Builders of arc welding cells need a six-axis welding robot arm that arrives as one unit. They set it on the shop floor, connect their torch and teach it. Their fixtures are tight, so the wrist end must be slim. The torch's cable must not hang outside the arm, where clamps catch it and spatter burns it. It must also be replaceable without disturbing the arm's own wiring. Some builders carry a wire feeder on the arm.

The arm works two shifts a day in spatter and grinding dust. Its control cabinet exists already and connects through two floor cables.

The maker is a machine-building shop with a foundry nearby. It bores accurately only up to 100 mm diameter, and it has no permanent moulds or dies.

| Need | Target or limit |
|---|---|
| Yearly volume | 400 |
| Load at tool face | 6 kg, centred up to 70 mm ahead and 50 mm off axis |
| Wire feeder on the arm | 10 kg |
| Reach, upright axis to wrist centre | 1,440 mm nominal |
| Speed: arm axes / wrist roll and bend / tool turn | at least 180 / 380 / 560°/s |
| Travel: base turn / wrist roll / tool turn | at least ±150 / ±135 / ±180° |
| Repeatability at tool face | ±0.1 mm |
| Torch cable | up to 40 mm diameter |
| Width of wrist end | at most 200 mm |
| Mass: arm / with platform | at most 145 / 290 kg |
| Platform | at most 800 × 1,100 mm, robot's foot at most 185 mm above floor |
| Supply | 200 V three-phase, 1.5 kVA |
| Protection | IP54 |
| Robot's foot | four M16 on a 260 mm square |
| Tool face | pilot 62, bore 50, eight M4 on 56 mm, one 4 mm dowel |
| Floor cables | two size 10B rectangular connectors |

The designer's answer:

**Lengths and loads**

1. **Links.** The shoulder stands 155 mm ahead of the upright axis, the lower arm is 614 and the forearm 640. The forearm's axis lies 200 above the elbow, so the torch cable enters straight from behind, over the elbow's motor. Reach is 155 + 614 + √(640² + 200²) = 1,439.5 mm.

2. **Torques.** With estimated masses, the stretched arm loads the shoulder with 17 kg × 0.31 m + 18 × 0.63 + feeder 10 × 0.66 + 11 × 1.06 + 2 × 1.31 + load 6 × 1.45 = 46 kg m, or about 450 N m. The load's centre lies √(170² + 50²) = 177 mm from the bend axis, which gives 10.4 N m.

| Axis | Needs at rest | Rated / peak, N m | Ratio | Speed |
|---|---|---|---|---|
| Base | none | 300 / 920 | 121 | 230°/s |
| Shoulder | 450 | 520 / 1,450 | 121 | 200°/s |
| Elbow | about 120 | 205 / 600 | 107.66 | 230°/s |
| Roll | about 12 | 32 / 90 | 75 | 430°/s |
| Bend | about 11.5 | 15 / 29 | 81 | 430°/s |
| Tool turn | 2.9 | 9 / 18 | 41.4 | 630°/s |

The base motor turns fastest of the big three: 230 × 121 / 6 = 4,640 rpm, of 5,000 allowed. The bend motor needs 430 × 81 / 6 = 5,805, of 6,000.

**Three heavy joints**

3. **Reducers.** A planetary gearhead with 3 arcmin of play would let the stretched tool wander by 1.3 mm. I use cycloidal reducers whose own angular contact bearings carry the links, with servo motors of 1,000, 1,300 and 750 W. Every motor has a brake and an absolute encoder.

4. **A one-sided lower arm.** A yoke would need a second bearing and a second aligned seat at each joint. One box beside the joints needs neither. It stands to the right, and the forearm returns to the centre plane, about 50 mm from the middle of the reducers. Even with the shoulder's whole peak at its slimmer end, the box sees under 20 MPa (1,450 N m on about 100,000 mm³), so stiffness and the foundry's walls set its size.

5. **Seats beyond the boring head.** Each reducer's seat must be concentric with its motor's pilot within 0.03. The main seats are 151 mm, beyond the shop's 100. The turret is therefore ductile iron, which grinds well, and each seat is ground in one holding with its pilot. Its weight sits near the upright axis. In the aluminium elbow housing the 113 mm seat is milled; the 70 mm pilot is then bored on its clocked centre. The 128 mm seats in base and lower arm can be milled too; the first castings must show that milling holds their H7.

6. **Stops.** Polyurethane buffers end the shoulder's, elbow's and roll's travel. The base turn has a 20 mm steel pin, pressed into the turret and sleeved, that meets a lug in the base. The drive's peak puts 920 / 0.138 = 6.7 kN on it, 36 mm from its neck: 306 MPa, of 750 at yield. A runaway may bend the pin; it is then replaced.

**A clear way for the torch cable**

7. **Through the forearm.** A cable outside would catch on clamps. A stainless tube with a 45 mm bore runs from the elbow's back to the fork, turns with the forearm and walls the cable off from drives and wires. The roll reducer is a hollow strain wave unit with a 55 mm bore, driven by a belt from a 200 W motor below it. A second bearing ahead of the reducer shares the forearm's bending.

8. **Wrist motors in the fork.** Motors in the elbow would need two nested drive tubes and their bearings in the (55 − 46) / 2 = 4.5 mm round the torch tube. Only flat-laid wires fit there. Two 100 W motors lie across the fork instead, above the tube. The fork is 180 mm wide, and bulky at its rear.

9. **Bend and tool turn.** A belt and a flat strain wave unit in the left prong bend the wrist. A belt down the right prong, then a bevel pair and an offset pinion in the wrist, turn an 88-tooth ring gear round the hollow flange. Shims and an eccentric sleeve set both meshes on the bench, where they can be seen.

**Wires that turn with the arm**

10. A 725 mm loop rolls round a pillar inside the base for the first axis. The harness then runs outside in a protective hose, through the lower arm and into the elbow. A 2.3-turn coil behind the roll joint feeds the wrist. A lithium cell behind the connector panel keeps the encoders' turn counts.

**Standing on the floor**

11. The platform is a 20 mm steel deck, 720 × 1,000, with 40 × 10 bars and four levelling feet. Stretched sideways with load and feeder, it keeps 278 kg × 0.315 m − 60 kg m, or about 270 N m, before it tips; a 10 mm deck would leave about 100. The shoulder's peak is 1,450, so neither is enough for a hard stop. The pads take eight M8 floor studs; at 1 kN each, the four on one side add 4 × 0.63 = 2.5 kN m. Those must be in before the drives are first switched on, teaching included, because a fault can bring that peak while someone stands within the arm's reach. The site therefore has to drill its floor before it can teach. The brief doesn't foresee that, so the buyer must agree to it. A platform at the brief's limits wouldn't stand free against that peak either: 306 kg × 0.4 m − 60 kg m is only about 610 N m.

**Making it**

- Base, lower arm, elbow housing and cover, forearm tube, fork, side covers and wrist body: A356, sand cast. At 400 a year patterns suit, and no permanent moulds are available. They ask for about 1.5° of draft and 2 to 3 mm of machining stock.
- Turret: ductile iron, sand cast, machined and ground.
- Deck, panels, brackets, motor plates, sheet caps and gaskets: laser-cut, folded where needed. Platform bars and the two stainless tubes are sawn, and the platform is welded.
- Hubs, pulleys, retainers and bushes: turned. The bay cap is milled.
- Shafts: turned, hardened and ground. The spur pinion and ring gear are hobbed; the ring gear comes from pre-hardened stock, so no quench distorts it.
- Coil anchor and drum: printed in nylon powder.
- Bought: motors, reducers, bevel pair, belts, bearings, seals, buffers, connectors, feet and fasteners.

**Assembly and service**

1. Weld the platform, fit its feet and locating pins.
2. Bolt the first reducer under the turret, join turret to base from below, and bolt the base down.
3. Fit the first motor, the shoulder drive, the lower arm and the elbow with its drives.
4. Draw in the arm's harness; lay its loop through the base's hatch.
5. Fit forearm tube, fork and bay cap. Push in the torch tube with the wrist's harness on it, then fit the coil's drum.
6. Set the wrist's gears on the bench, slide the wrist in, then add its drives.
7. Close the panel and covers.

The torch cable draws through its tube without touching a wire. With the elbow's and the fork's covers and the drum off, the wrist motors' plugs taken off their leads and the clamp eased, the tube comes out rearward with the wrist's harness.

**Check against the brief**

| Target | Verdict |
|---|---|
| 400 a year | patterns and processes suit it; capacity to be tested |
| 6 kg load, 10 kg feeder | met at rest by the torques above, on estimated masses; acceleration with full load to be tested |
| Reach | met as nominal: 1,439.5 mm |
| Speeds | met by the motors' speeds: slowest arm axis 200 (180 asked), roll and bend 430 (380), tool turn 630°/s (560) |
| Travel | met: ±170, ±150, ±210° for ±150, ±135, ±180° |
| Repeatability | to be tested |
| Torch cable | passage met: 45 mm clear for 40, once the blank cap at its rear is bored or taken off; its bend at the wrist to be tested with each torch |
| Wrist end | met: 180 of 200 mm |
| Mass | not yet shown: estimates are 130 of 145 and 262 of 290 kg; first arm to be weighed |
| Platform | met: 720 × 1,000 of 800 × 1,100, foot at 165 of 185 mm |
| Set down and teach | not met: the floor must first be drilled for eight studs, to which the buyer must agree |
| Supply | 200 V met; mean power to be tested |
| IP54, two-shift duty | to be tested; the torch tube is open at the fork, and the 0.15 mm gap in its rear bush leads from it into the elbow, so the bush needs a seal |
| Foot, tool face, connectors | met: four M16 on 260 mm; pilot 62, bore 50, eight M4 on 56, one 4 mm dowel; two size 10B |

Weak spots:

- The tool-turn gears have 0.04 mm of play per pair: 0.04 / 35.2 + 0.04 / 15 / 5.18 rad = 5.7 arcmin. That moves a wire tip 60 mm off the axis by 0.1 mm.
- The base loop and the roll coil both need a life test.
- Bend and tool turn have only the controller's limits, with no hard stops. The bend needs buffers; what a tool-turn overrun does to the torch cable must be worked out.
- On this platform only the controller stops the shoulder, at 126° forward instead of 155°, because the elbow would meet the deck's corner at 128°. The front buffer must be moved to act before that.

design.py (build123d, millimetres) builds the pieces and their assembly, and ends with product, the parts list, where each made piece names the folder of its shop programs. Its other words: bodies: what moves as one, the first standing still; joins: how the copies of a body hold; joints: a tree, each at 0 in the pose drawn; couples: gears, screws, belts and cables; order: each copy with the way it comes from, and how far; show: about six seconds of the product at work; yearly: how many are made in a year; spec: the ratings, loads, sizes and flows of such a product; drives: what moves each axis; tools: tool points with their payload; harnesses: wires and cables with their ends, holds and runs, cut to length; tolerances: datums, sizes and fits that matter, by piece. Part 1 of 5:

FILE: design.py
"""Six-axis hollow-wrist arc welding arm, 1440 reach, 6 kg, on a steel platform. x is the robot's right, y forward."""

import math
from bisect import bisect
from collections import namedtuple
from functools import cache
from itertools import accumulate

from build123d import *


# A cut is entered from the side `way` and runs from `top` to `bottom` along that axis.
# Its points are (x, y) on a Z face, (y, z) on an X face and (x, z) on a Y face.
Holes = namedtuple("Holes", "kind d way top bottom points")  # kind: drill, flat, ream, ream through, tap, tap through
Bore = namedtuple("Bore", "d way top bottom centre lead", defaults=((0, 0), 0))  # lead: the chamfer at its mouth
Notch = namedtuple("Notch", "way top bottom start end")
Turned = namedtuple("Turned", "outside inside", defaults=((),))  # (diameter, z) with z rising
Motor = namedtuple("Motor", "side corner flange pilot pilot_h pcd screw shaft shaft_l rotor stator_l brake_l encoder_l plugs facing")
Cycloid = namedtuple("Cycloid", "flange pilot output hole stack case_pcd case_screw out_pcd out_screw")
Belt = namedtuple("Belt", "pitch small large start width")
Angle = namedtuple("Angle", "width thick foot leg holes screw")
Stop = namedtuple("Stop", "radius x buffer stud lug half inside outside")  # the buffers' place and size, the lug's bearing and half angle, the abutment's radii
CENTRE = [(0, 0)]


def polar(radius, angle, centre=(0, 0)):
    return centre[0] + radius * math.cos(math.radians(angle)), centre[1] + radius * math.sin(math.radians(angle))


def ring(pcd, count, start=0.0, centre=(0, 0)):
    return [polar(pcd / 2, start + 360 * k / count, centre) for k in range(count)]


def corners(width, height, centre=(0, 0)):
    return [(centre[0] + i * width / 2, centre[1] + j * height / 2) for i, j in ((1, 1), (-1, 1), (-1, -1), (1, -1))]


# ---------------------------------------------------------------- axes and pose
SHOULDER = (155, 450)  # forward of J1, above the foot
LOWER_ARM, ELBOW_RISE, FOREARM, FLANGE_REACH = 614, 200, 640, 100
LEAN, ELBOW_ANGLE, BEND_ANGLE = 34, -26, -80  # about +x, from an upright lower arm and a level forearm
RANGES = {"J1": (-170, 170), "J2": (-155, 90), "J3": (-85, 150), "J4": (-150, 150), "J5": (-135, 90), "J6": (-210, 210)}
# On this platform the controller limits J2 to -126: at -128 the elbow would meet a corner of the deck. It also keeps the wrist off deck and pedestal.

# ---------------------------------------------------------------- shop and standard sizes
DRAFT, STOCK, PRINT = 1.5, 3, 30  # castings: degrees, machining stock, length of a core print
SLOPE = math.tan(math.radians(DRAFT))
PLAY = 0.04  # taken off every pilot and spigot
CLOSE, BOND = 0.01, 0.1  # taken off a pilot that centres gearing, and added to a bore that is glued
TIGHT, SHRINK = 0.01, 0.04  # added to a journal under a pressed bearing, and to a seat that is shrunk or pressed in
EDGE_BREAK = 0.4  # on the open edges of machined faces; on the castings it isn't drawn
PITCH = {3: 0.5, 4: 0.7, 5: 0.8, 6: 1.0, 8: 1.25, 10: 1.5, 12: 1.75, 16: 2.0, 20: 2.5}
CLEAR = {3: 3.4, 4: 4.5, 5: 5.5, 6: 6.6, 8: 9, 10: 11, 16: 18}
WASHERS = {6: (6.4, 12, 1.6), 8: (8.4, 18, 2), 10: (10.5, 23, 2.5), 16: (17, 30, 3)}  # ISO 7089, 300 HV; 8 and 10 are DIN 6796, pressed flat
MARK_W = 4  # an axis stands at its zero when a gauge this thick enters the notches on both of its sides
HEAD = {3: (5.5, 2.5), 4: (7, 3), 5: (8.5, 4), 6: (10, 5), 8: (13, 6), 10: (16, 8), 16: (24, 14)}  # ISO 4762: head, key
BUTTON = {3: (5.7, 2), 4: (7.6, 2.5), 6: (10.5, 4)}  # ISO 7380: head, key
# Bore, inner ring, outside, width; the ball bearings are sealed, 2RS
BEARINGS = {"688": (8, 10.6, 16, 5), "698": (8, 11.5, 19, 6), "6000": (10, 15.1, 26, 8), "6805": (25, 28.8, 37, 7), "6818": (90, 98, 115, 13), "RA6008": (60, 66, 76, 8)}
CORD, GROOVE_DEPTH, GROOVE_WIDTH, RING_LEAD = 2, 1.5, 2.7, (0.8, 30)  # O-rings; width and angle of their lead-in
GASKET_T, GASKET_GAP, LOCK_WASHER = 1.5, 1.25, 0.7  # flat gaskets, as cut and as squeezed
FINE_PITCH = 1.5  # glands and conduit fittings, EN 60423

# ---------------------------------------------------------------- bought drives
MOTOR_1 = Motor(100, 130, 10, 95, 6, 115, 8, 19, 45, 50, 105, 42, 38, ("M23 6", "M17 7"), -1)
MOTOR_2 = Motor(130, 165, 12, 110, 6, 145, 8, 22, 45, 70, 90, 37, 36, ("M23 6", "M17 7"), 0)
MOTOR_3 = Motor(80, 104, 8, 70, 6, 90, 6, 19, 35, 42, 88, 37, 30, ("M17 6", "M12 8"), 0)
MOTOR_4 = Motor(60, 80, 7, 50, 3, 70, 5, 14, 30, 28, 52, 32, 26, ("Mini-Fit 2x3", "Micro-Fit 2x4"), -1)
MOTOR_5 = Motor(40, 54, 5, 30, 2.5, 46, 4, 8, 25, 18, 56, 28, 22, ("Micro-Fit 2x3", "JST PH 7"), 0)  # J5 and J6
RECEPTACLES = {"M23 6": 23, "M17 6": 17, "M17 7": 17, "M12 8": 12, "Mini-Fit 2x3": 14, "Micro-Fit 2x3": 10, "Micro-Fit 2x4": 10, "JST PH 7": 6}
# stack: from the motor's face to the carrier, the case, its flange, the flange's end, the case's end and the output face
RV60 = Cycloid(183, 151, 128, 40, (17, 23, 38, 60, 75, 86), 168, 8, 100, 10)
RV25 = Cycloid(133, 113, 94, 34, (24, 30, 43, 63, 76, 86), 123, 5, 72, 8)
CASE_SCREWS, OUTPUT_SCREWS = 16, 12
RV60_RATIO, RV25_RATIO, ROLL_RATIO, BEND_RATIO = 121, 107.66, 50, 80
MOTOR_WALL = 16  # between a motor's face and the grease room
INPUT_GEAR_END = 76
ROLL_BELT, BEND_BELT, TWIST_BELT = Belt(5, 32, 48, 23.5, 9), Belt(3, 30, 30, 73.5, 6), Belt(3, 15, 60, 73.5, 6)
GROOVE_FORM = {3: (1.25, 0.93, 9, 0.25), 5: (2.16, 1.6, 6, 0.48)}  # HTD pulleys, ISO 13050: depth, root radius, flank angle, tip radius
PITCH_LINE, BELT_BACK = {3: 0.38, 5: 0.57}, {3: 1.2, 5: 1.7}  # both over the pulley's tips

# ---------------------------------------------------------------- platform
DECK_W, DECK_L, DECK_T, DECK_TOP, DECK_CORNER = 720, 1000, 20, 165, 2
BAR_T, BAR_H = 10, 40
CROSS_BARS = (-(DECK_L - BAR_T) / 2, -180, 180, (DECK_L - BAR_T) / 2)
FEET = corners(630, 910)
FOOT_THREAD, FOOT_BOSS_D, FOOT_PAD, FOOT_H, NUT_H = 20, 45, 80, 135, 18
FOOT_BALL = 15  # the spindle swivels in its pad, so levelling leaves the pad where it stands
# It stands free for teaching. Before it runs at speed the site sets eight M8 studs from a template, each for 1 kN of pull, lowers the pads over them, and then levels it
FLOOR_ANCHORS = ring(54, 2, 45)
FOOT_BOSS = Turned([(FOOT_BOSS_D - 2, 0), (FOOT_BOSS_D, 1), (FOOT_BOSS_D, BAR_H - 1), (FOOT_BOSS_D - 2, BAR_H)], [(FOOT_THREAD, 0), (FOOT_THREAD, BAR_H)])

# ---------------------------------------------------------------- base: z from the foot
FOOT_SIDE, FOOT_T, BASE_R, BASE_H, BASE_FLOOR = 346, 22, 170, 260, 16
DRUM_ROOT_R, DRUM_NECK_R, PIN_WAY_R, DRUM_FILLET = 155, 153, 154, 24  # under the stop pin's way the drum's wall thickens toward the foot, from which it is fed
BOX_W, BOX_H, BOX_REAR, BOX_WALL = 184, 138, -232, 16
J1_FACE = 300  # the first motor's seat
J1_OUT = J1_FACE - RV60.stack[5]
PILLAR_R, PILLAR_BORE, PILLAR_TOP, PILLAR_WEB = 76, 63, J1_OUT + 7, J1_OUT - 16
PILLAR_ROOT_R, PILLAR_MOUTH_R, PILLAR_FILLET = 83, 67, 6  # the pillar's wall thickens toward the foot, from which it is fed
ANCHORS = Holes("drill", CLEAR[16], "-Z", 0, FOOT_T + 3, corners(260, 260))
ANCHOR_SEATS = Holes("flat", WASHERS[16][1] + 1, "+Z", 90, FOOT_T, ANCHORS.points)
BASE_DOWELS = Holes("ream", 12, "-Z", 0, 14, [(158, 40), (-158, 40)])
DOWEL_L, PIN_SHANK = 24, 10
PILLAR_SEAT = Bore(RV60.output, "+Z", PILLAR_TOP, J1_OUT, lead=1)
PILLAR_HOLES = Holes("drill", CLEAR[RV60.out_screw], "+Z", J1_OUT, PILLAR_WEB - 2, ring(RV60.out_pcd, OUTPUT_SCREWS, 15))
PILLAR_SPOTS = Holes("flat", WASHERS[10][1] + 1, "-Z", PILLAR_WEB - 6, PILLAR_WEB, PILLAR_HOLES.points)
DRAIN_Z, DRAIN_X = J1_OUT - 9, -17  # the first reducer's old grease leaves at its lowest point, through the pillar's web
DRAIN_WELL = Holes("flat", 8, "+Z", J1_OUT, DRAIN_Z - 2, [(DRAIN_X, 0)])
DRAIN_SEAT = Holes("flat", 18, "-X", -PILLAR_R - 2, 2 - PILLAR_R, [(0, DRAIN_Z)])
DRAIN_TAP = Holes("tap", 10, "-X", DRAIN_SEAT.bottom, DRAIN_SEAT.bottom + 12, DRAIN_SEAT.points)
DRAIN_WAY = Holes("flat", 8, "-X", DRAIN_SEAT.bottom, DRAIN_X + 1, DRAIN_SEAT.points)
HATCH_X, HATCH_Z, HATCH_SIZE, HAND_HOLE, HATCH_T = -FOOT_SIDE / 2, 128, (132, 220), (100, 188), 3  # the harness's loop is laid and clamped through it
HATCH_TAPS = Holes("tap", 5, "-X", HATCH_X, HATCH_X + 10, [(y, HATCH_Z + z) for y in (-58, 58) for z in (-102, -34, 34, 102)])
BASE_MARK = Notch("+Z", BASE_H, BASE_H - 8, (0, -162), (0, -170))
DUST_SEAT = Bore(316, "+Z", BASE_H, BASE_H - 5, lead=0.5)
PANEL_W, PANEL_H, PANEL_T, PANEL_Z = 176, 130, 4, BOX_H / 2
PANEL_TAPS = Holes("tap", 5, "-Y", BOX_REAR, BOX_REAR + 11, [(x, PANEL_Z + z) for x in (-82, 82) for z in (-55, 0, 55)])
SOCKETS = [(52, PANEL_Z), (-52, PANEL_Z)]  # power, encoders
SOCKET_CUTOUT, SOCKET_SCREWS = (35, 60), (32, 83)  # heavy-duty connector, size 10B
SOCKET_TAPS = Holes("tap through", 4, "+Z", PANEL_T, 0, [p for c in SOCKETS for p in corners(*SOCKET_SCREWS, c)])
HOOD_SIZE, SOCKET_H, HOOD_H, HOOD_GLAND = (43, 73), 28, 58, 26
LID_SIZE, LID_T, LID_WINDOW = (56, 106), 2, (40, 84)
LID_TAPS = Holes("tap through", 3, "+Z", PANEL_T, 0, corners(46, 96, (0, PANEL_Z)))
BOARD_SIZE, BOARD_T, BOARD_HOLES, STANDOFF_D, STANDOFF_H = (36, 80), 1.6, corners(27, 71), 4.2, 8
CELL_X = -6.5  # the cell holder's middle
LOOP_R, RISER_ANGLE = 118, 196  # the harness's rolling loop round the pillar
GLIDE_RADII, GLIDE_ARC, GLIDE_T = (89, 130), (-68, 180), 2  # the loop unrolls on this plate
GLIDE_SCREWS = [polar(96, a) for a in (-61, 56, 173)]  # only snug, at 1 N m: thread lock holds them
CLIP_W, CLIP_BAND, CLIP_TAB = 15, 2.5, 2  # DIN 3016 clips: width, band with its lining, folded tab
MAIN_BUNDLE, ARM_BUNDLE, J3_BUNDLE, FITTING_L = 17, 13, 7.5, 30
HOSE_BORE, HOSE_D, HOSE_SOCKET = 24, 25, 14  # the outer harness's soft, coated protective hose; under each clip the bundle is packed out with rubber tape
BLOCK_WALL, BLOCK_L = 2, 20  # the water block at each of the harness's entries; the adhesive between its wires isn't drawn
J1_STOP_R, J1_LUG_W, J1_LUG_TIP, J1_LUG_Z = 138, 17, 131, (205, 233)
J1_RIB_Z = (193, 202)  # under the stop pin's way, a rib spreads the lug's load along the wall
WEEP_HOLE = Holes("drill", 5, "-Z", 0, BASE_FLOOR, [(-70, -85)])  # for condensation
WEEP_GROOVE = Notch("-Z", 0, 0.9, WEEP_HOLE.points[0], (HATCH_X - 10, WEEP_HOLE.points[0][1]))


def clip_reach(d):
    """From a clip's screw to the middle of what it holds."""
    return d / 2 + CLIP_BAND + 6


def placed(place, points):
    return [tuple((place * Pos(*p)).position)[:2] for p in points]


BRACKET = Angle(30, 3, 28, 70, [(-8, 19), (8, 19)], 6)
BRACKET_NUTS = Holes("drill", 8.7, "-Y", 0, BRACKET.thick, [(0, 31), (0, 60)])  # for an M6 clinch nut
FLOOR_SEAT = BASE_FLOOR - 2
FLOOR_BRACKET = Pos(-113, -40, FLOOR_SEAT) * Rot(0, 0, -90)
EARTH_POINT = (10, -106)
FLOOR_SEATS = [Holes("flat", d, "+Z", BASE_FLOOR + 14, FLOOR_SEAT, points) for d, points in ((43, placed(FLOOR_BRACKET, [(0, 15)])), (36, [EARTH_POINT]))]  # left bare
FLOOR_TAPS = Holes("tap through", 6, "-Z", 0, BASE_FLOOR, [*placed(FLOOR_BRACKET, BRACKET.holes), *GLIDE_SCREWS, EARTH_POINT])

# ---------------------------------------------------------------- turret: z from the foot
TURRET_R, TURRET_UNDER, TURRET_DECK = 168, J1_FACE - RV60.stack[2], 279
RING_R, RING_LEFT, CUP_R = 103, -45, 88
MOTOR_X = -2  # the seats of the second and third motor
J2_CASE, ARM_SEAT = MOTOR_X + RV60.stack[2], MOTOR_X + RV60.stack[5]
WELL_W = 114
UPRIGHT = [(270, -138, 148, -84, 84, 4), (284, -126, 162, -79, 79, 5), (300, -84, 192, -75, 74, 7), (320, -42, 226, -73, 72, 8), (345, -2, 243, -72, 72, 8),
           (375, 32, 250, -70, 68, 8), (405, 58, 251, -58, 50, 7), (440, 66, 246, -38, 28, 6)]  # z, y from and to, x from and to, fullness
STOP_RECESS_R, LUG_TIP, ABUTMENT_TOP, OVERRUN, STOP_SLOT = 136, 52, 75, 0.5, 18
RECESS_END, RECESS_END_D = polar(145, 303, SHOULDER), 70  # the recess's wall ends bluntly at the front buffer
J2_STOP, J3_STOP = Stop(117, 60, 30, 8, 108, 10, 105, 146), Stop(86, 63, 25, 6, 303, 13.5, 77, 104)
RIM_FLAT = Rot(0, 0, 53) * Pos(164, 0, TURRET_UNDER) * Rot(0, 75, 0)  # here the lower arm passes the rim while it presses the front buffer
J3_TRAVEL = [-end for end in RANGES["J3"][::-1]]  # of the lower arm, as the elbow housing sees it


def stop_faces(stop, travel, centre=(0, 0)):
    """The two faces of an abutment; the lug meets the buffers on them squarely, just past both ends of its travel."""
    return [Pos(stop.x, *centre) * Rot(stop.lug + end + side * (stop.half + OVERRUN), 0, 0) * Pos(0, stop.radius, side * stop.buffer) * Rot(0, 90 + 90 * side, 0) for end, side in zip(travel, (-1, 1))]


def stud_tap(stop):
    return Holes("tap", stop.stud, "+Z", 0, -2 * stop.stud - 3, CENTRE)


J2_STOP_FACES, J3_STOP_FACES = stop_faces(J2_STOP, RANGES["J2"], SHOULDER), stop_faces(J3_STOP, J3_TRAVEL)


J1_CASE_BORE = Bore(RV60.pilot, "-Z", TURRET_UNDER, J1_FACE - MOTOR_WALL, lead=1)
J1_PILOT = Bore(MOTOR_1.pilot, "-Z", J1_FACE - MOTOR_WALL, J1_FACE + STOCK)
J1_SEAT_SIDE, J1_SEAT_R = 112, 31.5
J1_CASE_TAPS = Holes("tap", 8, "-Z", TURRET_UNDER, TURRET_UNDER + 15, ring(RV60.case_pcd, CASE_SCREWS, 11.25))
J1_MOTOR_TAPS = Holes("tap", 8, "+Z", J1_FACE, J1_FACE - 10, ring(MOTOR_1.pcd, 4, 45))  # blind: the grease room lies behind
J1_GREASE = Holes("tap through", 6, "-Z", J1_PILOT.top, J1_PILOT.bottom, [(-16, -65), (16, -65)])  # inlet and air vent
# The drive's peak of 920 N m bends the first axis's stop pin with 300 MPa, of the 750 at which it yields. A runaway of the stretched arm, 450 J with the motor
# still pushing, bends it by 35 of the 70 degrees at which it would pass the lug; it is then driven out and renewed
PIN_SEAT = Bore(28, "-Z", TURRET_UNDER, TURRET_DECK + 9, (0, -J1_STOP_R), 0.5)
STOP_PIN_D, STOP_SLEEVE_D, PIN_COLLAR_D, PIN_NECK, STOP_PIN_L = 20, 26, 30, 7, TURRET_UNDER - J1_LUG_Z[0]
STOP_PIN = Turned([(PIN_SEAT.d - 1, -22), (PIN_SEAT.d + SHRINK, -20.5), (PIN_SEAT.d + SHRINK, 0), (PIN_COLLAR_D, 0), (PIN_COLLAR_D, 1.5), (STOP_PIN_D + 5, 1.5), (STOP_PIN_D + 1.5, 3.5), (STOP_PIN_D, PIN_NECK),
                   (STOP_PIN_D, STOP_PIN_L - 1), (STOP_PIN_D - 2, STOP_PIN_L)])
TURRET_MARK = Notch("-Z", TURRET_UNDER, TURRET_UNDER + 8, BASE_MARK.start, (0, -172))
RISER = Bore(44, "-Z", TURRET_UNDER, TURRET_DECK + 9, polar(LOOP_R, RISER_ANGLE))
RISER_SEAT = Holes("flat", 50, "+Z", TURRET_DECK + 10, TURRET_DECK, [RISER.centre])
RIM_CLIPS = [(144, 243), (144, 297), (144, 340)]  # radius and bearing of the outer harness at each clip
RIM_TAPS = Holes("tap through", 6, "-Z", TURRET_UNDER, TURRET_DECK + 12, [polar(r - clip_reach(HOSE_D), a) for r, a in RIM_CLIPS])
RIM_SEATS = Holes("flat", 50, "+Z", TURRET_DECK + 18, TURRET_DECK, [polar(r - 10, a) for r, a in RIM_CLIPS])
TIE_BRACKET = Angle(26, 1.5, 18, 60, [(-7, 11), (7, 11)], 4)
TIE_HOLE, TIE_SLOTS = 4, [(0, 44), (0, 54), (0, 14), (0, 24)]
ROLL_TIE = Pos(-56, 58, 0) * Rot(0, 0, 90) * Rot(180, 0, 0)  # on the fourth motor's plate, well beside the torch cable's way
TOP_BRACKET = Rot(0, 0, RISER_ANGLE) * Pos(101, -27, TURRET_DECK) * Rot(0, 0, 180)
UNDER_BRACKET = Pos(-97, 38, TURRET_UNDER) * Rot(0, 0, -90) * Rot(180, 0, 0)
BRACKET_TAPS = RIM_TAPS._replace(points=placed(TOP_BRACKET, BRACKET.holes) + placed(UNDER_BRACKET, BRACKET.holes))
BRACKET_SEAT = RISER_SEAT._replace(points=placed(TOP_BRACKET, [(-2, 17)]))
J2_CASE_BORE = Bore(RV60.pilot, "+X", J2_CASE, J2_CASE - 17, SHOULDER, 1)
J2_ROOM = Bore(124, "+X", J2_CASE_BORE.bottom, MOTOR_X + MOTOR_WALL, SHOULDER)
J2_FACE = Bore(2 * RING_R - 6, "+X", J2_CASE + STOCK + 1, J2_CASE, SHOULDER)
J2_PILOT = Bore(MOTOR_2.pilot, "+X", MOTOR_X + MOTOR_WALL, MOTOR_X - STOCK, SHOULDER)
J2_MOTOR_SEAT = Bore(MOTOR_2.corner + 3, "-X", MOTOR_X - STOCK - 2, MOTOR_X, SHOULDER)
J2_CASE_TAPS = Holes("tap", 8, "+X", J2_CASE, J2_CASE - 15, ring(RV60.case_pcd, CASE_SCREWS, 11.25, SHOULDER))
J2_MOTOR_TAPS = Holes("tap", 8, "-X", MOTOR_X, MOTOR_X + 15, ring(MOTOR_2.pcd, 4, 45, SHOULDER))
J2_GREASE = Holes("tap through", 6, "-X", MOTOR_X, J2_CASE_BORE.bottom, [polar(73.2, 90, SHOULDER)])
J2_ZERO, J3_ZERO = polar(95.5, 60), polar(76, 240)  # at zero, a pin passes through the lower arm into turret and elbow housing
J2_ZERO_HOLE = Holes("ream", 6, "+X", J2_CASE, J2_CASE - 10, placed(Pos(*SHOULDER), [J2_ZERO]))

# ---------------------------------------------------------------- lower arm: z from J2 toward J3
ARM_IN, ARM_OUT, ARM_PARTING, ARM_WEB = 76, 125, 101, ARM_SEAT + 16
ARM_ROWS = [(0, -88, 88, 79, 123, 6), (85, -72, 87, 79, 124, 6), (125, -60, 85, 79, 131, 6), (205, -46, 83, 79, 168, 4.5), (307, -40, 81, 79, 171, 4),
            (415, -42, 76, 79, 166, 4.5), (492, -52, 73, 79, 131, 6), (540, -62, 70, 79, 124, 6), (LOWER_ARM, -68, 68, 79, 123, 6)]
ARM_ROOM = [(118, -20, 50, 98, 116, 3), (150, -38, 70, 91, 128, 4), (210, -34, 72, 91, 158, 4.5), (307, -28, 70, 91, 160, 4.5),
            (410, -30, 64, 91, 156, 4.5), (470, -34, 60, 91, 128, 4), (503, -18, 44, 98, 116, 3)]
ARM_MOUTHS, MOUTH_L, MOUTH_W = [(14, 170), (12, 450)], 92, 44  # where the outer harness enters and leaves
ARM_HOLLOW, HOLLOW_R = Pos(ARM_PARTING, 85, 170) * Rot(0, 0, 35), 400  # in the inner front edge: it clears pedestal and turret over the front buffer's stroke
ELBOW = (0, LOWER_ARM)
ARM_PADS = [((0, 0), 79), (ELBOW, 60)]
ARM_SEATS = [Bore(rv.output, "-X", ARM_IN, ARM_SEAT, c, 1) for rv, c in ((RV60, (0, 0)), (RV25, ELBOW))]
ARM_RECESSES = [Bore(d, "+X", ARM_OUT, ARM_WEB, c) for d, c in ((126, (0, 0)), (92, ELBOW))]
ARM_HOLES = [Holes("drill", CLEAR[rv.out_screw], "-X", ARM_SEAT, ARM_WEB + STOCK, ring(rv.out_pcd, OUTPUT_SCREWS, 15, c)) for rv, c in ((RV60, (0, 0)), (RV25, ELBOW))]
ARM_VENTS = Holes("tap through", 6, "-X", ARM_SEAT, ARM_WEB + STOCK, [(0, 0), ELBOW])
CAP_T, SHOULDER_CAP, ELBOW_CAP, PORT_CAP = 2, (150, 138), (116, 104), (82, 69)  # across, screw circle
CAP_TAPS = Holes("tap", 4, "+X", ARM_OUT, ARM_OUT - 10, ring(SHOULDER_CAP[1], 4, 45) + ring(ELBOW_CAP[1], 4, 45, ELBOW))
ARM_CLIPS, ARM_CLIP_X = [(10, 100), (10, 524)], 129  # the outer harness's middle at each clip; their pads
ARM_CLIP_TAPS = Holes("tap", 6, "+X", ARM_CLIP_X, ARM_CLIP_X - 12, [(y - clip_reach(HOSE_D), z) for y, z in ARM_CLIPS])
ARM_CLIP_PADS = [(y - 10, z) for y, z in ARM_CLIPS]
ARM_TOOLING = ARM_CLIP_TAPS._replace(kind="drill", d=5, top=ARM_CLIP_X + 2, bottom=ARM_IN, points=ARM_CLIP_TAPS.points + [(58, z) for _, z in ARM_CLIPS])  # the casting is bolted down through these
ARM_ZERO_HOLES = Holes("ream through", 6, "-X", ARM_IN, ARM_OUT, [J2_ZERO, *placed(Pos(*ELBOW), [J3_ZERO])])
ARM_EARTH_SEAT = Holes("flat", 32, "+X", 96, 89, [(14, 192)])  # inside the lower mouth, left bare
ARM_EARTH_TAP = Holes("tap through", 6, "-X", ARM_IN, ARM_EARTH_SEAT.bottom + 2, ARM_EARTH_SEAT.points)

# ---------------------------------------------------------------- elbow housing: from J3, y along the forearm
BARREL_R, BARREL_LEFT, BARREL_CUP_R = 72, -62, 61
J3_CASE = MOTOR_X + RV25.stack[2]
HEAD_FRONT, HEAD_SEAM, HEAD_REAR, HEAD_WALL, COVER_WALL, HEAD_TAPER = 40, -110, -188, 9, 5, 0.22
HEAD_W, HEAD_Z, HEAD_FULL = 70, (76, 288), 4.5
NECK = [(-10, -60, 60, -52, 38, 5), (25, -76, 78, -53, 39, 6), (55, -90, 84, -54, 39, 6), (80, -100, 62, -54, 39, 6), (112, -102, 30, -50, 36, 5)]
ROLL_AXIS = (0, ELBOW_RISE)
J3_FACE = Bore(2 * BARREL_R + 2, "+X", J3_CASE + STOCK + 1, J3_CASE)
J3_CASE_BORE = Bore(RV25.pilot, "+X", J3_CASE, MOTOR_X + MOTOR_WALL, lead=1)
J3_PILOT = Bore(MOTOR_3.pilot, "+X", MOTOR_X + MOTOR_WALL, MOTOR_X - STOCK)
J3_MOTOR_SEAT = Bore(114, "-X", MOTOR_X - STOCK - 2, MOTOR_X)
J3_CASE_TAPS = Holes("tap", 5, "+X", J3_CASE, J3_CASE - 12, ring(RV25.case_pcd, CASE_SCREWS, 11.25))
J3_MOTOR_TAPS = Holes("tap", 6, "-X", MOTOR_X, MOTOR_X + 11.5, ring(MOTOR_3.pcd, 4, 45))  # blind: the grease room lies behind
J3_GREASE = Holes("tap through", 6, "+X", J3_PILOT.top, J3_PILOT.bottom, [(49, 0)])
J3_ZERO_SEAT = Holes("flat", 20, "+X", J3_CASE + STOCK + 1, J3_CASE, [J3_ZERO])
J3_ZERO_HOLE = Holes("ream", 6, "+X", J3_CASE, J3_CASE - 10, [J3_ZERO])
ROLL_D, ROLL_SEAT_Y, ROLL_WALL_Y, ROLL_IN_Y, ROLL_OUT_Y, ROLL_HOLLOW = 113, 12, -4, -16, 46, 55  # strain wave unit, size 32
ROLL_SCREW_Y, ROLL_CASE_PCD, ROLL_OUT_D, ROLL_OUT_PCD, ROLL_IN_D, ROLL_IN_PCD = 34, 103, 88, 78, 68, 61.5
SNOUT_D, SNOUT_END, ROLL_BEARING_Y = 128, 84, 70  # a second bearing, 50 ahead of the reducer's own, shares the forearm's moment
ROLL_BEARING_SEAT = Bore(BEARINGS["6818"][2], "+Y", SNOUT_END, ROLL_BEARING_Y - 1, ROLL_AXIS, 0.8)  # the outer ring floats
ROLL_SEAT = Bore(ROLL_D, "+Y", ROLL_BEARING_SEAT.bottom, ROLL_SEAT_Y, ROLL_AXIS, 0.5)
ROLL_BORE = Bore(91, "+Y", ROLL_SEAT_Y, ROLL_WALL_Y - 1, ROLL_AXIS)
ROLL_TAPS = Holes("tap", 4, "+Y", ROLL_SEAT_Y, ROLL_SEAT_Y - 10, ring(ROLL_CASE_PCD, 12, 15, ROLL_AXIS))
BUFFER_D, BUFFER_H, BUFFER_SEAT, J4_STOP_R, J4_STOP_Y = 24, 26, 16, 76, 96  # under the forearm
J4_STOP_TAP = Holes("tap", 8, "+Y", J4_STOP_Y, J4_STOP_Y - 22, [(0, ELBOW_RISE - J4_STOP_R)])
J4_STOP_SEAT = Holes("flat", 40, "+Y", J4_STOP_Y + 5, J4_STOP_Y, J4_STOP_TAP.points)
SNOUT_MARK = Notch("+Y", SNOUT_END, SNOUT_END - 4, (-61.5, ELBOW_RISE), (-68, ELBOW_RISE))
J4_MOTOR, J4_PLATE_Y, J4_PLATE_T = (0, ELBOW_RISE - 79), -44, 5  # the centres suit a belt of 360
J4_PLATE_TAPS = Holes("tap", 6, "-Y", J4_PLATE_Y, J4_PLATE_Y + 13, corners(88, 16, (0, J4_MOTOR[1] + 24)))
J4_LEDGE_X, J4_LEDGE_Z, J4_SEAT = 36, (113, 165), (110, 66, (0, 141))
COVER_SCREWS = [(-50, 101), (50, 101), (-38, 266), (38, 266)]
HEAD_TAPS = Holes("tap", 5, "-Y", HEAD_SEAM, HEAD_SEAM + 12, COVER_SCREWS)
COVER_GRIP = 20
COVER_HOLES = Holes("drill", CLEAR[5], "+Y", HEAD_SEAM, HEAD_SEAM - COVER_GRIP, COVER_SCREWS)
COVER_WELLS = Holes("flat", 10, "-Y", HEAD_REAR, HEAD_SEAM - COVER_GRIP, COVER_SCREWS)
# The torch cable has a tube of its own from the elbow's back to the fork's gap. It turns with the forearm, and walls off drives and wires
PASSAGE, THIN_WALL = 45, 0.5
TORCH_D = PASSAGE + 2 * THIN_WALL
PORT_STEP = Bore(56, "-Y", HEAD_REAR, HEAD_REAR + 2, ROLL_AXIS)
TORCH_PORT = Bore(52, "-Y", PORT_STEP.bottom, HEAD_REAR + 9, ROLL_AXIS, 0.5)
PORT_BUSH = Turned([(PORT_STEP.d - 0.4, 0), (PORT_STEP.d - 0.4, 2), (TORCH_PORT.d + 0.1, 2), (TORCH_PORT.d + 0.1, 20), (TORCH_PORT.d - 1, 22)],
                   [(PASSAGE + 5, 0), (PASSAGE, 2.5), (PASSAGE, 4), (TORCH_D + 0.3, 4), (TORCH_D + 0.3, 19), (TORCH_D + 3, 22)])
PORT_TAPS = Holes("tap through", 4, "-Y", HEAD_REAR, HEAD_REAR + 9, ring(PORT_CAP[1], 4, 45, ROLL_AXIS))
FITTING = Holes("tap through", 25, "+X", 68, 44, [(-45, 246)])
FITTING_SEAT = Holes("flat", 42, "+X", HEAD_W + 2, FITTING.top, FITTING.points)
GLAND = Holes("tap through", 25, "-X", -71, -44, FITTING.points)
FEEDER_TAPS = Holes("tap", 6, "-X", -71, -61, [(y, z) for y in (-20, 20) for z in (124, 154)])  # for a wire feeder's bracket
# The arm is lifted by one DIN 580 M12 eyebolt (340 kg) on top of the head. With all axes at zero it hangs upright, its centre of mass far under the eye
LIFTING_SEAT = Holes("flat", 32, "+Z", HEAD_Z[1] + 2, HEAD_Z[1] - 1.5, [(0, 10)])
LIFTING_TAP = Holes("tap", 12, "+Z", LIFTING_SEAT.bottom, LIFTING_SEAT.bottom - 21, LIFTING_SEAT.points)

# ---------------------------------------------------------------- forearm: y along J4, from above J3
HUB_D, HUB_FLANGE, TUBE_START, TUBE_END, FLANGE_T, FLARE_D, NECK_D, SPIGOT_D = 118, SNOUT_END + 2, 98, 350, 14, 94, 108, 66
TUBE_ROWS = [(104, -44, 44, -44, 44, 2), (120, -43, 43, -43, 43, 2), (150, -42, 42, -42, 42, 3), (230, -40, 40, -40, 40, 3.2), (290, -39, 39, -39, 39, 2.8), (312, -42, 42, -42, 42, 2.2),
             *((y, *[-FLARE_D / 2, FLARE_D / 2] * 2, 2) for y in (332, TUBE_END + 6))]
TUBE_BORE = 62
TUBE_SEATS = [Bore(SPIGOT_D, "-Y", TUBE_START, TUBE_START + 5, lead=0.5), Bore(SPIGOT_D, "+Y", TUBE_END, TUBE_END - 5, lead=0.5)]
TUBE_HOLES = Holes("drill", CLEAR[6], "-Y", TUBE_START, TUBE_START + FLANGE_T, ring(104, 8, 22.5))
TUBE_TAPS = Holes("tap", 6, "+Y", TUBE_END, TUBE_END - 16, ring(78, 8, 22.5))  # the fork's screws are driven from its gap
TUBE_DOWELS = [Holes("ream", 5, "-Y", TUBE_START, TUBE_START + 8, [(52, 0)]), Holes("ream", 5, "+Y", TUBE_END, TUBE_END - 9, [(39, 0)])]
TUBE_ROOT = 91  # the flange is faced behind down to this diameter
ROLL_LUG_W, ROLL_LUG_TIP = 20, 80  # its flat sides meet the fourth axis's buffer
GUIDE_D, GUIDE_START, HUB_END = 54, -46, TUBE_START + 4  # the wrist's leads lie between this tube and the torch cable's
GUIDE_BUSH = Turned([(59, GUIDE_START - 3), (60, GUIDE_START - 2.5), (60, GUIDE_START + 7)],  # its bell mouth covers the tube's edge
                    [(57, GUIDE_START - 3), (54, GUIDE_START - 2), (GUIDE_D - 2 * THIN_WALL, GUIDE_START - 0.7), (GUIDE_D - 2 * THIN_WALL, GUIDE_START),
                     (GUIDE_D - 0.2, GUIDE_START), (GUIDE_D - 0.2, GUIDE_START + 6), (GUIDE_D + 1, GUIDE_START + 7)])
# The wrist harness's coil lies between an anchor on the torch cable's tube and a drum on the motor plate. Levels are the distance behind J3, angles rise from +x toward +z
COIL_BUNDLE, COIL_R, COIL_TURNS, COIL_FRONT, COIL_REAR, COIL_PLUGS, COIL_WALL = 7.3, 34, 2, 90, 114, 130, 2.5
Tail = namedtuple("Tail", "radius angle ties side")  # each end of the coil is tied on a tangent, to a saddle outside it (1) or inside it (-1)
DRUM_TAIL, ANCHOR_TAIL, TIE_W, SADDLE_T = Tail(35, 44, (-18,), 1), Tail(33, 156, (-11, 3), -1), 4, 8
DRUM_D, DRUM_WINDOW, ANCHOR_GAP = 92, (-40, 20), (174, 305)
DRUM_LEGS, DRUM_LEG_D, DRUM_LEG_L, DRUM_SPACER_D = [(-34, -41), (34, -41)], 10, 35, 6
HUB_JOURNAL, HUB_SHOULDER = BEARINGS["6818"][0] + TIGHT, ROLL_BEARING_Y + BEARINGS["6818"][3]
ROLL_HUB = Turned([(SPIGOT_D - 1, ROLL_OUT_Y - 3), (SPIGOT_D - CLOSE, ROLL_OUT_Y - 2.5), (SPIGOT_D - CLOSE, ROLL_OUT_Y), (ROLL_OUT_D, ROLL_OUT_Y), (ROLL_OUT_D, ROLL_BEARING_Y - 3), (HUB_JOURNAL, ROLL_BEARING_Y - 1),
                   (HUB_JOURNAL, HUB_SHOULDER), (96, HUB_SHOULDER), (96, HUB_FLANGE), (HUB_D - 1, HUB_FLANGE), (HUB_D, HUB_FLANGE + 0.5),
                   (HUB_D, TUBE_START - 0.5), (HUB_D - 1, TUBE_START), (SPIGOT_D - PLAY, TUBE_START), (SPIGOT_D - PLAY, HUB_END - 0.5), (SPIGOT_D - 1, HUB_END)],
                  [(GUIDE_D + 1, ROLL_OUT_Y - 3), (GUIDE_D + BOND, ROLL_OUT_Y - 2.5), (GUIDE_D + BOND, HUB_END - 2), (GUIDE_D - 2 * THIN_WALL, HUB_END - 2), (GUIDE_D - 2 * THIN_WALL, HUB_END - 1), (GUIDE_D + 1, HUB_END)])
ROLL_HUB_HOLES = [Holes("flat", 9.5, "+Z", TUBE_START, TUBE_START - 6, ring(ROLL_OUT_PCD, 12, 15)), Holes("drill", CLEAR[5], "-Z", ROLL_OUT_Y, TUBE_START - 6, ring(ROLL_OUT_PCD, 12, 15)),
                  Holes("tap through", 6, "+Z", TUBE_START, HUB_FLANGE, TUBE_HOLES.points), Holes("ream through", 5, "+Z", TUBE_START, HUB_FLANGE, TUBE_DOWELS[0].points)]
HUB_MARK = Notch("+Z", TUBE_START, HUB_FLANGE + 2, (-55, 0), (-63, 0))

# ---------------------------------------------------------------- fork: from the wrist centre
FORK_REAR, FORK_SIDE, FORK_FLOOR, FORK_GAP, GAP_END, BEND_BOSS, FORK_HALF = TUBE_END - FOREARM, 80, 71.5, 62.5, -118, 45, 90
FORK_ROWS = [(FORK_REAR - 7, -54, 54, -54, 54, 2), (-284, -54, 55, -56, 56, 2.1), (-268, -54, 61, -74, 74, 3.4), (-251, -54, 69, -88, 88, 7), (-228, -55, 76, -FORK_HALF, FORK_HALF, 12),
             (-135, -55, 76, -FORK_HALF, FORK_HALF, 12), (-60, -54, 63, -FORK_HALF, FORK_HALF, 12), (0, -53, 53, -FORK_HALF, FORK_HALF, 10)]  # y, z from and to, x from and to, fullness
BELT_ROOM = [((0, 0), 41), ((-137, 58), 9), ((-224, 58), 9), ((-235, 47), 8), ((-230, -31), 12), ((-128, -33), 10)]  # the hull of these circles
BEND_MOTOR, TWIST_MOTOR = (-159, 44), (-203.5, 44)  # above the torch cable's tube; the centres suit belts of 420 and 531
BAY = ((BEND_MOTOR[0] + TWIST_MOTOR[0]) / 2, BEND_MOTOR[1])
LEDGE = (BAY[0], BAY[1] - 7)
BAY_L, BAY_Z, PLATE_X, PLATE_T, PLATE_SIZE, PLATE_EARS, LEDGE_SIZE = 94, (-42, 67), 56, 4, (86, 42), (116, 28), (121, 33)
LEDGE_TAPS = [Holes("tap", 4, way, s * PLATE_X, s * (PLATE_X - 10), corners(103, 14, LEDGE)) for way, s in (("+X", 1), ("-X", -1))]
SIDE_POSTS = [(-98, 57), (-98, -39)]
SIDE_SCREWS = [polar(45, 26), polar(45, -26), *SIDE_POSTS, (-249, 36), (-249, -22)]
SIDE_TAPS = [Holes("tap", 4, way, s * FORK_SIDE, s * (FORK_SIDE - 9), SIDE_SCREWS) for way, s in (("+X", 1), ("-X", -1))]
SIDE_DISH, SIDE_SEAT = 86, FORK_SIDE + 2.5
SIDE_HOLES = [Holes("flat", 8.5, "+X", FORK_HALF + 1, SIDE_SEAT, SIDE_SCREWS), Holes("drill", CLEAR[4], "+X", SIDE_SEAT, FORK_SIDE, SIDE_SCREWS)]
FORK_BORE, FORK_CHAMBER = 58, 94
FORK_HOLES = Holes("drill", CLEAR[6], "-Y", FORK_REAR, FORK_REAR + FLANGE_T, TUBE_TAPS.points)
FORK_DOWEL = FORK_HOLES._replace(kind="ream through", d=TUBE_DOWELS[1].d, points=TUBE_DOWELS[1].points)
FORK_SCREW_SEAT = Bore(92, "+Y", FORK_HOLES.bottom + 6, FORK_HOLES.bottom)
FORK_MARK = Notch("+X", FORK_SIDE, FORK_SIDE - 10, (49, 0), (57, 0))
BAY_CAP_SIDE, BAY_CAP_CORNER, BAY_CAP_T = 102, 9, 3
BAY_CAP_TAPS = Holes("tap", 4, "+Y", GAP_END, GAP_END - 9, corners(84, 84))
# The torch cable's tube passes an O-ring in the cap, and a slit collar in the fork's gap grips it. With that screw eased, it draws out rearward with the wrist's harness
CLAMP_OUTLINE, CLAMP_H, CLAMP_ROOT, CLAMP_SLIT, TORCH_END = [((0, 0), 27), ((29, 0), 9)], 20, 7, 2, 17
BAY_CAP_BORES = [Bore(TORCH_D + 0.1, "-Z", 0, TORCH_END, lead=1), Bore(PASSAGE, "+Z", CLAMP_H, TORCH_END, lead=2)]
TORCH_CORD, TORCH_GROOVE = 1.5, Bore(TORCH_D + 2.5, "-Z", 2.5, 4.5)  # the ring is squeezed by 0.25
TORCH_LEAD, TORCH_LEAD_ANGLE = 0.3, 15  # the tube's lead-in, ISO 3601-2: its tip passes inside the seated ring, and its edges are polished round
CLAMP_SEAT = Holes("flat", 8, "-Y", -20, -6, [(30, 14.5)])
CLAMP_HOLE = Holes("flat", CLEAR[4], "-Y", CLAMP_SEAT.bottom, 0, CLAMP_SEAT.points)
CLAMP_TAP = Holes("tap through", 4, "-Y", CLAMP_SLIT / 2, 13, CLAMP_SEAT.points)
TORCH_TUBE_L = FOREARM + GAP_END + TORCH_END - HEAD_REAR - 6
TORCH_TUBE = Turned([(TORCH_D, -TORCH_TUBE_L), (TORCH_D, -TORCH_LEAD / math.tan(math.radians(TORCH_LEAD_ANGLE))), (TORCH_D - 2 * TORCH_LEAD, 0)], [(PASSAGE, -TORCH_TUBE_L), (PASSAGE, 0)])
BEND_D, BEND_SEAT_X, BEND_OUT_X, BEND_END_X, BEND_OUT_D, BEND_HOLLOW = 80, 52, 47, 65, 60, 44  # strain wave unit, size 17
BEND_SEAT = Bore(BEND_D, "-X", -FORK_FLOOR, -BEND_SEAT_X, lead=0.5)
BEND_BORE = Bore(64, "-X", -BEND_SEAT_X, -BEND_BOSS)
BEND_TAPS = Holes("tap through", 3, "-X", -BEND_SEAT_X, -BEND_BOSS, ring(73, 12, 15))
SUPPORT_X = 63.5
TRUNNION_D, TRUNNION_END = BEARINGS["6805"][0] + TIGHT, SUPPORT_X + BEARINGS["6805"][3]
RETAINER_D = 76
RETAINER_SEAT = Bore(RETAINER_D + 2, "+X", FORK_FLOOR + 1, TRUNNION_END - 1.5)
SUPPORT_SEAT = Bore(BEARINGS["6805"][2], "+X", RETAINER_SEAT.bottom, FORK_GAP, lead=0.4)  # bored through the reducer's seat; the outer ring floats, and the reducer alone places the wrist
RETAINER_TAPS = Holes("tap through", 3, "+X", RETAINER_SEAT.bottom, FORK_GAP, ring(68, 3, 47))
CHEEK_CIRCLE, CHEEK_ANGLES = 53, (75, 105, 255, 285)
CHEEK_SCREWS = [polar(CHEEK_CIRCLE / 2, a) for a in CHEEK_ANGLES]
ACCESS = Holes("drill", 9.5, "+X", RETAINER_SEAT.bottom, FORK_GAP, [polar(CHEEK_CIRCLE / 2, a + BEND_ANGLE) for a in CHEEK_ANGLES])  # a driver reaches the cheek's screws through these

# ---------------------------------------------------------------- bend drive: z is the distance to the left of the wrist centre
CHEEK_IN, CHEEK_OUT, CHEEK_R, CHEEK_PILOT = 26, 34, 33, 30
SHAFT_D, SHAFT_FLAT, SHAFT_END, COLLAR_D, PULLEY_FACE, PULLEY_END, D_PILOT, D_PLAY = 8, 3, 81.7, 10.5, 82, 82.5, 6, 0.025
BEND_HUB = Turned([(CHEEK_PILOT - 1, 31), (CHEEK_PILOT - CLOSE, 31.5), (CHEEK_PILOT - CLOSE, CHEEK_OUT), (61, CHEEK_OUT), (62, CHEEK_OUT + 0.5), (62, BEND_OUT_X), (BEND_HOLLOW - CLOSE, BEND_OUT_X), (BEND_HOLLOW - CLOSE, 48.6), (BEND_HOLLOW - 0.8, 49)],
                  [(13, 42), (13, 44), (16, 44), (16, 48.6), (16.8, 49)])
BEND_OUT_SCREWS = ring(52, 12)
BEND_HUB_HOLES = [Holes("flat", 6, "-Z", CHEEK_OUT, 40, BEND_OUT_SCREWS), Holes("drill", CLEAR[3], "-Z", 40, BEND_OUT_X, BEND_OUT_SCREWS), Holes("tap through", 5, "-Z", CHEEK_OUT, BEND_OUT_X, CHEEK_SCREWS),
                  Holes("ream", 4, "-Z", CHEEK_OUT, CHEEK_OUT + 7, [(19, 0)])]
BEND_PLATE = Turned([(24, 64), (24, BEND_END_X), (BEND_D - 1, BEND_END_X), (BEND_D - CLOSE, BEND_END_X + 0.5), (BEND_D - CLOSE, 68), (62, 68), (58, 70)], [(16.8, 64), (16, 64.4), (16, 69.2), (13, 69.2), (13, 70)])

DIAPHRAGM_RELIEF = Bore(61, "-Z", BEND_END_X, BEND_END_X + 0.8)  # the flexspline's diaphragm swings free in it
BEND_PLATE_HOLES = Holes("drill", CLEAR[3], "+Z", 68, BEND_END_X, BEND_TAPS.points)
BEND_SHAFT = Turned([(SHAFT_D - 0.8, 44), (SHAFT_D, 44.4), (SHAFT_D, 49), (COLLAR_D, 49), (COLLAR_D, BEND_SEAT_X), (SHAFT_D, BEND_SEAT_X), (SHAFT_D, SHAFT_END - 0.4), (SHAFT_D - 0.8, SHAFT_END)])
BEND_PULLEY_START, KEY_W, KEY_L, KEY_AT, KEY_DEPTH = 69, 2, 8, 58, 1.2
END_TAP = Holes("tap", 3, "+Z", SHAFT_END, SHAFT_END - 8, CENTRE)

# ---------------------------------------------------------------- wrist: y from the wrist centre toward the flange
NOSE_R, NOSE_REAR, NOSE_FRONT = 47, 56, 86
GEAR_MODULE, RING_TEETH, PINION_TEETH, BEVEL_MODULE, BEVEL_TEETH, BEVEL_FACE = 0.8, 88, 17, 1, (15, 30), 5.5
# Off each tooth: each pair has 0.04 of play, 5.7 arcmin in all at the flange. The ring gear is hobbed from pre-hardened stock and stays round:
# run-out moves the spur pair's centres by 0.025 either way, of the 0.055 at which it would bind.
# Both meshes are set on the bench, in view through the gear case's open end: the wheel's shim first, then the eccentric sleeve, then the pinion's shim,
# which also takes up the sleeve's shift and is chosen with the shaft pushed inward
BACKLASH, BEVEL_BACKLASH = 0.02, 0.02
OFFSET, ECCENTRIC = GEAR_MODULE * (RING_TEETH + PINION_TEETH) / 2, 0.4
CASE_OUT, CASE_HALF, CASE_REAR, CASE_FRONT = 61, 20.5, -16, 80
FLANGE_BORE, SHIM = 50, 0.5
CROSS_BORE, CROSS_D, CROSS_Y, CROSS_W, GEAR_Y, GEAR_W, GEAR_SEAT = 60, 76, 76, 8, 64, 9, 56
NOSE_BORES = [Bore(CROSS_D, "+Y", NOSE_FRONT, CROSS_Y, lead=0.5), Bore(73, "+Y", CROSS_Y, 62), Bore(63, "+Y", 62, 58, lead=0.4), Bore(57, "+Y", 58, NOSE_REAR - 1.5)]
NOSE_TAPS = Holes("tap", 3, "+Y", NOSE_FRONT, NOSE_FRONT - 7, ring(85, 6, 30))
PINION_BEARINGS = (16, 43)
SLEEVE_D, SLEEVE_START, SLEEVE_END = 32, PINION_BEARINGS[0] - 1.5, PINION_BEARINGS[1] + BEARINGS["6000"][3]
CASE_BORES = [Bore(SLEEVE_D, "-Y", CASE_REAR, SLEEVE_END + SHIM, (OFFSET, ECCENTRIC), 0.5), Bore(17, "-Y", SLEEVE_END + SHIM, 74.5, (OFFSET, 0))]
# The wrist body alone places both bevel gears: a lock ring clamps the pinion's bearing on its shim in the trunnion, and the second bearing floats in the retainer
TWIST_BEARINGS, BEVEL_BORE, BEVEL_FLAT = (60, 71.5), 6, 2.5
BEVEL_BACK, BEVEL_SEAT_END = TWIST_BEARINGS[0], TWIST_BEARINGS[0] + 0.3  # the pinion bears on the inner ring, clear of the shaft's step
TWIST_COLLAR, TWIST_PULLEY_START = (x + BEARINGS["698"][3] for x in TWIST_BEARINGS)
TRUNNION = [(TRUNNION_D - 1, TRUNNION_END), (TRUNNION_D, TRUNNION_END - 0.5), (TRUNNION_D, SUPPORT_X)]
TRUNNION_BORES = [Bore(BEARINGS["698"][2], "+X", TRUNNION_END, BEVEL_BACK - SHIM), Bore(17.2, "+X", BEVEL_BACK - SHIM, 51)]
LOCK_THREAD, LOCK_PITCH = Holes("tap through", 20, "+X", TRUNNION_END, TWIST_COLLAR + 0.5, CENTRE), 0.75
LOCK_CORE = Bore(LOCK_THREAD.d - LOCK_PITCH, "+X", TRUNNION_END, LOCK_THREAD.bottom - 1.2)
LOCK_RING = Turned([(18.6, TWIST_COLLAR), (18.6, TWIST_COLLAR + 0.5), (LOCK_THREAD.d, TWIST_COLLAR + 1.2), (LOCK_THREAD.d, TRUNNION_END)], [(16, TWIST_COLLAR), (16, TRUNNION_END)])
LOCK_SLOT = Notch("+Z", TRUNNION_END, TRUNNION_END - 1, (-13, 0), (13, 0))  # for a tubular key
RETAINER = Turned([(RETAINER_D, RETAINER_SEAT.bottom), (RETAINER_D, FORK_FLOOR), (42, FORK_FLOOR), (42, 76), (36, 79)],
                  [(SUPPORT_SEAT.d + 0.6, RETAINER_SEAT.bottom), (SUPPORT_SEAT.d, RETAINER_SEAT.bottom + 0.3), (SUPPORT_SEAT.d, TRUNNION_END + 0.7), (23, TRUNNION_END + 0.7), (23, TRUNNION_END + 1.2),
                   (TRUNNION_BORES[0].d + 0.6, TRUNNION_END + 1.2), (TRUNNION_BORES[0].d, TRUNNION_END + 1.5), (TRUNNION_BORES[0].d, 78.2), (16, 78.2), (16, 79)])  # the support bearing centres it
RETAINER_HOLES = Holes("drill", CLEAR[3], "+Z", FORK_FLOOR, RETAINER_SEAT.bottom, RETAINER_TAPS.points)
CHEEK_FACE = Bore(100, "-X", -CHEEK_OUT - 5, -CHEEK_OUT)
CHEEK_SEAT = Bore(CHEEK_PILOT, "-X", -CHEEK_OUT, -30.5, lead=0.5)
CHEEK_HOLES = Holes("drill", CLEAR[5], "-X", -CHEEK_OUT, -CHEEK_IN, CHEEK_SCREWS)
CHEEK_SPOTS = Holes("flat", 10, "+X", -CHEEK_IN + 1, -CHEEK_IN - 1.5, CHEEK_SCREWS)
CHEEK_DOWEL = Holes("ream through", 4, "-X", -CHEEK_OUT, -CHEEK_IN, BEND_HUB_HOLES[-1].points)
WRIST_MARK = Notch("+X", CASE_OUT + 1, CASE_OUT - 3, (58, 0), (CASE_FRONT + 4, 0))
SLEEVE_FLAT, SLEEVE_SLOT = 14.5, (29, 37)  # two screws on this flat turn the sleeve and lock it
CASE_TAPS = Holes("tap through", 4, "+Z", CASE_HALF, SLEEVE_FLAT, [(OFFSET + x, sum(SLEEVE_SLOT) / 2) for x in (-4.5, 4.5)])
SLEEVE = Turned([(SLEEVE_D - 1, SLEEVE_START), (SLEEVE_D - CLOSE, SLEEVE_START + 0.5), (SLEEVE_D - CLOSE, SLEEVE_END - 0.5), (SLEEVE_D - 1, SLEEVE_END)], [(22, SLEEVE_START), (22, SLEEVE_END)])
SLEEVE_BORE = Bore(BEARINGS["6000"][2], "+Z", SLEEVE_END, PINION_BEARINGS[0], (0, ECCENTRIC), 0.4)
# The bevels' room and the ring gear's each have an inlet and, across from it, an outlet for grease
GEAR_PORT_SEATS = [Holes("flat", 12, way, s * (level + 1), s * (level - 1), [point]) for way, s in (("+Z", 1), ("-Z", -1)) for level, point in ((CASE_HALF, (OFFSET, -4)), (NOSE_R, (0, 68)))]
GEAR_PORTS = [seat._replace(kind="tap through", d=6, top=seat.bottom, bottom=seat.bottom - math.copysign(10, seat.bottom)) for seat in GEAR_PORT_SEATS]
PINION_SHAFT = Turned([(7.2, 6), (8, 6.4), (8, 16.2), (9.4, 16.2), (10 + TIGHT, 16.5), (10 + TIGHT, SLEEVE_END), (11.5, SLEEVE_END), (11.5, GEAR_Y - 0.5),
                       (GEAR_MODULE * (PINION_TEETH + 2), GEAR_Y - 0.5), (GEAR_MODULE * (PINION_TEETH + 2), GEAR_Y + GEAR_W + 0.5)])
BEVEL_HUB, BEVEL_WHEEL_D, BEVEL_PIN_L = 15, 30.2, 14
BEVEL_PIN = Holes("drill", 2.5, "+X", SHAFT_D / 2, -SHAFT_D / 2, [(0, 12.5)])
SPACER = Turned([(25.2, 24), (26 - PLAY, 24.4), (26 - PLAY, PINION_BEARINGS[1] - 0.4), (25.2, PINION_BEARINGS[1])], [(21, 24), (21, PINION_BEARINGS[1])])
RING_GEAR = Turned([(GEAR_MODULE * (RING_TEETH + 2), GEAR_Y), (GEAR_MODULE * (RING_TEETH + 2), GEAR_Y + GEAR_W), (65, GEAR_Y + GEAR_W), (65, CROSS_Y)], [(GEAR_SEAT, GEAR_Y), (GEAR_SEAT, CROSS_Y - 0.5), (GEAR_SEAT + 1, CROSS_Y)])
FLANGE_D, SEAL_TRACK, SNAP_GROOVE = 62, 55, (54, GEAR_Y - 1.5, GEAR_Y)
TOOL_FLANGE = Turned([(SEAL_TRACK - 1.2, NOSE_REAR), (SEAL_TRACK, NOSE_REAR + 1.2), (SEAL_TRACK, GEAR_Y), (GEAR_SEAT + SHRINK, GEAR_Y + 1), (GEAR_SEAT + SHRINK, CROSS_Y + 0.3), (CROSS_BORE - 0.8, CROSS_Y + 0.3), (CROSS_BORE, CROSS_Y + 0.7),
                      (CROSS_BORE, CROSS_Y + CROSS_W), (65, CROSS_Y + CROSS_W), (65, 87), (FLANGE_D, 87), (FLANGE_D, FLANGE_REACH - 0.6), (FLANGE_D - 0.6, FLANGE_REACH)],
                     [(FLANGE_BORE + 2, NOSE_REAR), (FLANGE_BORE, NOSE_REAR + 1), (FLANGE_BORE, FLANGE_REACH - 0.3), (FLANGE_BORE + 0.6, FLANGE_REACH)])
TOOL_TAPS = Holes("tap", 4, "+Z", FLANGE_REACH, FLANGE_REACH - 8, ring(56, 8, 22.5))  # hollow torch mount: pilot 62, bore 50, eight M4 on 56
TOOL_DOWEL = Holes("ream", 4, "+Z", FLANGE_REACH, FLANGE_REACH - 6, ring(56, 1))  # H7; it clocks the torch, and the gauge that finds the sixth axis's zero
NOSE_CAP_FACE = NOSE_FRONT + 0.15  # the cap's pilot clamps the bearing first
NOSE_CAP = Turned([(CROSS_D - 0.8, CROSS_Y + CROSS_W), (CROSS_D - PLAY, CROSS_Y + CROSS_W + 0.4), (CROSS_D - PLAY, NOSE_CAP_FACE), (2 * NOSE_R, NOSE_CAP_FACE), (2 * NOSE_R, 93.5), (2 * NOSE_R - 1, 94)],
                  [(71, CROSS_Y + CROSS_W), (71, 88), (66, 88), (66, 89), (70, 89), (70, 93.5), (71, 94)])
NOSE_CAP_HOLES = [Holes("flat", 6, "+Z", 94, 90.5, NOSE_TAPS.points), Holes("drill", CLEAR[3], "+Z", 90.5, NOSE_FRONT, NOSE_TAPS.points)]
NOSE_MARK = Notch("+Z", 94, 91, (40, 0), (NOSE_R + 4, 0))


# ================================================================ features
def outward(way):
    return Vector(*(float(way[0] + "1") * (way[1] == name) for name in "XYZ"))


def on(way, level, point=(0, 0)):
    """The work plane that faces `way` at this level, with its origin at the point."""
    place = list(point)
    place.insert("XYZ".index(way[1]), level)
    return Plane(tuple(place), x_dir=(0, 1, 0) if way[1] == "X" else (1, 0, 0), z_dir=outward(way))


def spin(points, plane=Plane.XY, mode=Mode.ADD, radii=None):
    """Revolves an outline of (diameter, z) about the plane's normal; radii rounds the corners with these numbers."""
    with BuildSketch(Plane(plane.origin, x_dir=plane.x_dir, z_dir=-plane.y_dir), mode=Mode.PRIVATE) as outline:
        Polygon(*[(d / 2, z) for d, z in points], align=None)
        for k, radius in (radii or {}).items():
            fillet(outline.vertices().sort_by_distance((points[k][0] / 2, points[k][1], 0))[0], radius)
    revolve(outline.sketch, Axis(plane.origin, plane.z_dir), mode=mode)


def turn(shape):
    """Revolves a turned piece; an inside that starts late is a blind bore."""
    start, end = shape.outside[0][1], shape.outside[-1][1]
    inside = list(shape.inside) or [(0, start), (0, end)]
    if inside[0][1] > start:
        inside = [(0, start), (0, inside[0][1]), *inside]
    spin([*shape.outside, *inside[::-1]])


def disc(d, start, end, bore=0, plane=Plane.XY, mode=Mode.ADD):
    spin([(bore, start), (d, start), (d, end), (bore, end)], plane, mode)


def boss(d, way, root, tip, centre=(0, 0), edge=0, mode=Mode.ADD):
    """A drafted round boss or pocket, d across at its tip."""
    high = abs(tip - root)
    spin([(0, 0), (d + 2 * SLOPE * high, 0), (d, high), (0, high)], on(way, root, centre), mode, {2: edge} if edge else None)


def slab(plane, width, height, amount, radius=0, taper=0, mode=Mode.ADD):
    with BuildSketch(plane, mode=Mode.PRIVATE) as outline:
        RectangleRounded(width, height, radius) if radius else Rectangle(width, height)
    extrude(outline.sketch, amount, taper=taper, mode=mode)


def hexagon(flats, start, end, mode=Mode.ADD):
    with BuildSketch(Plane.XY.offset(start), mode=Mode.PRIVATE) as outline:
        RegularPolygon(flats / 2, 6, major_radius=False)
    extrude(outline.sketch, end - start, mode=mode)
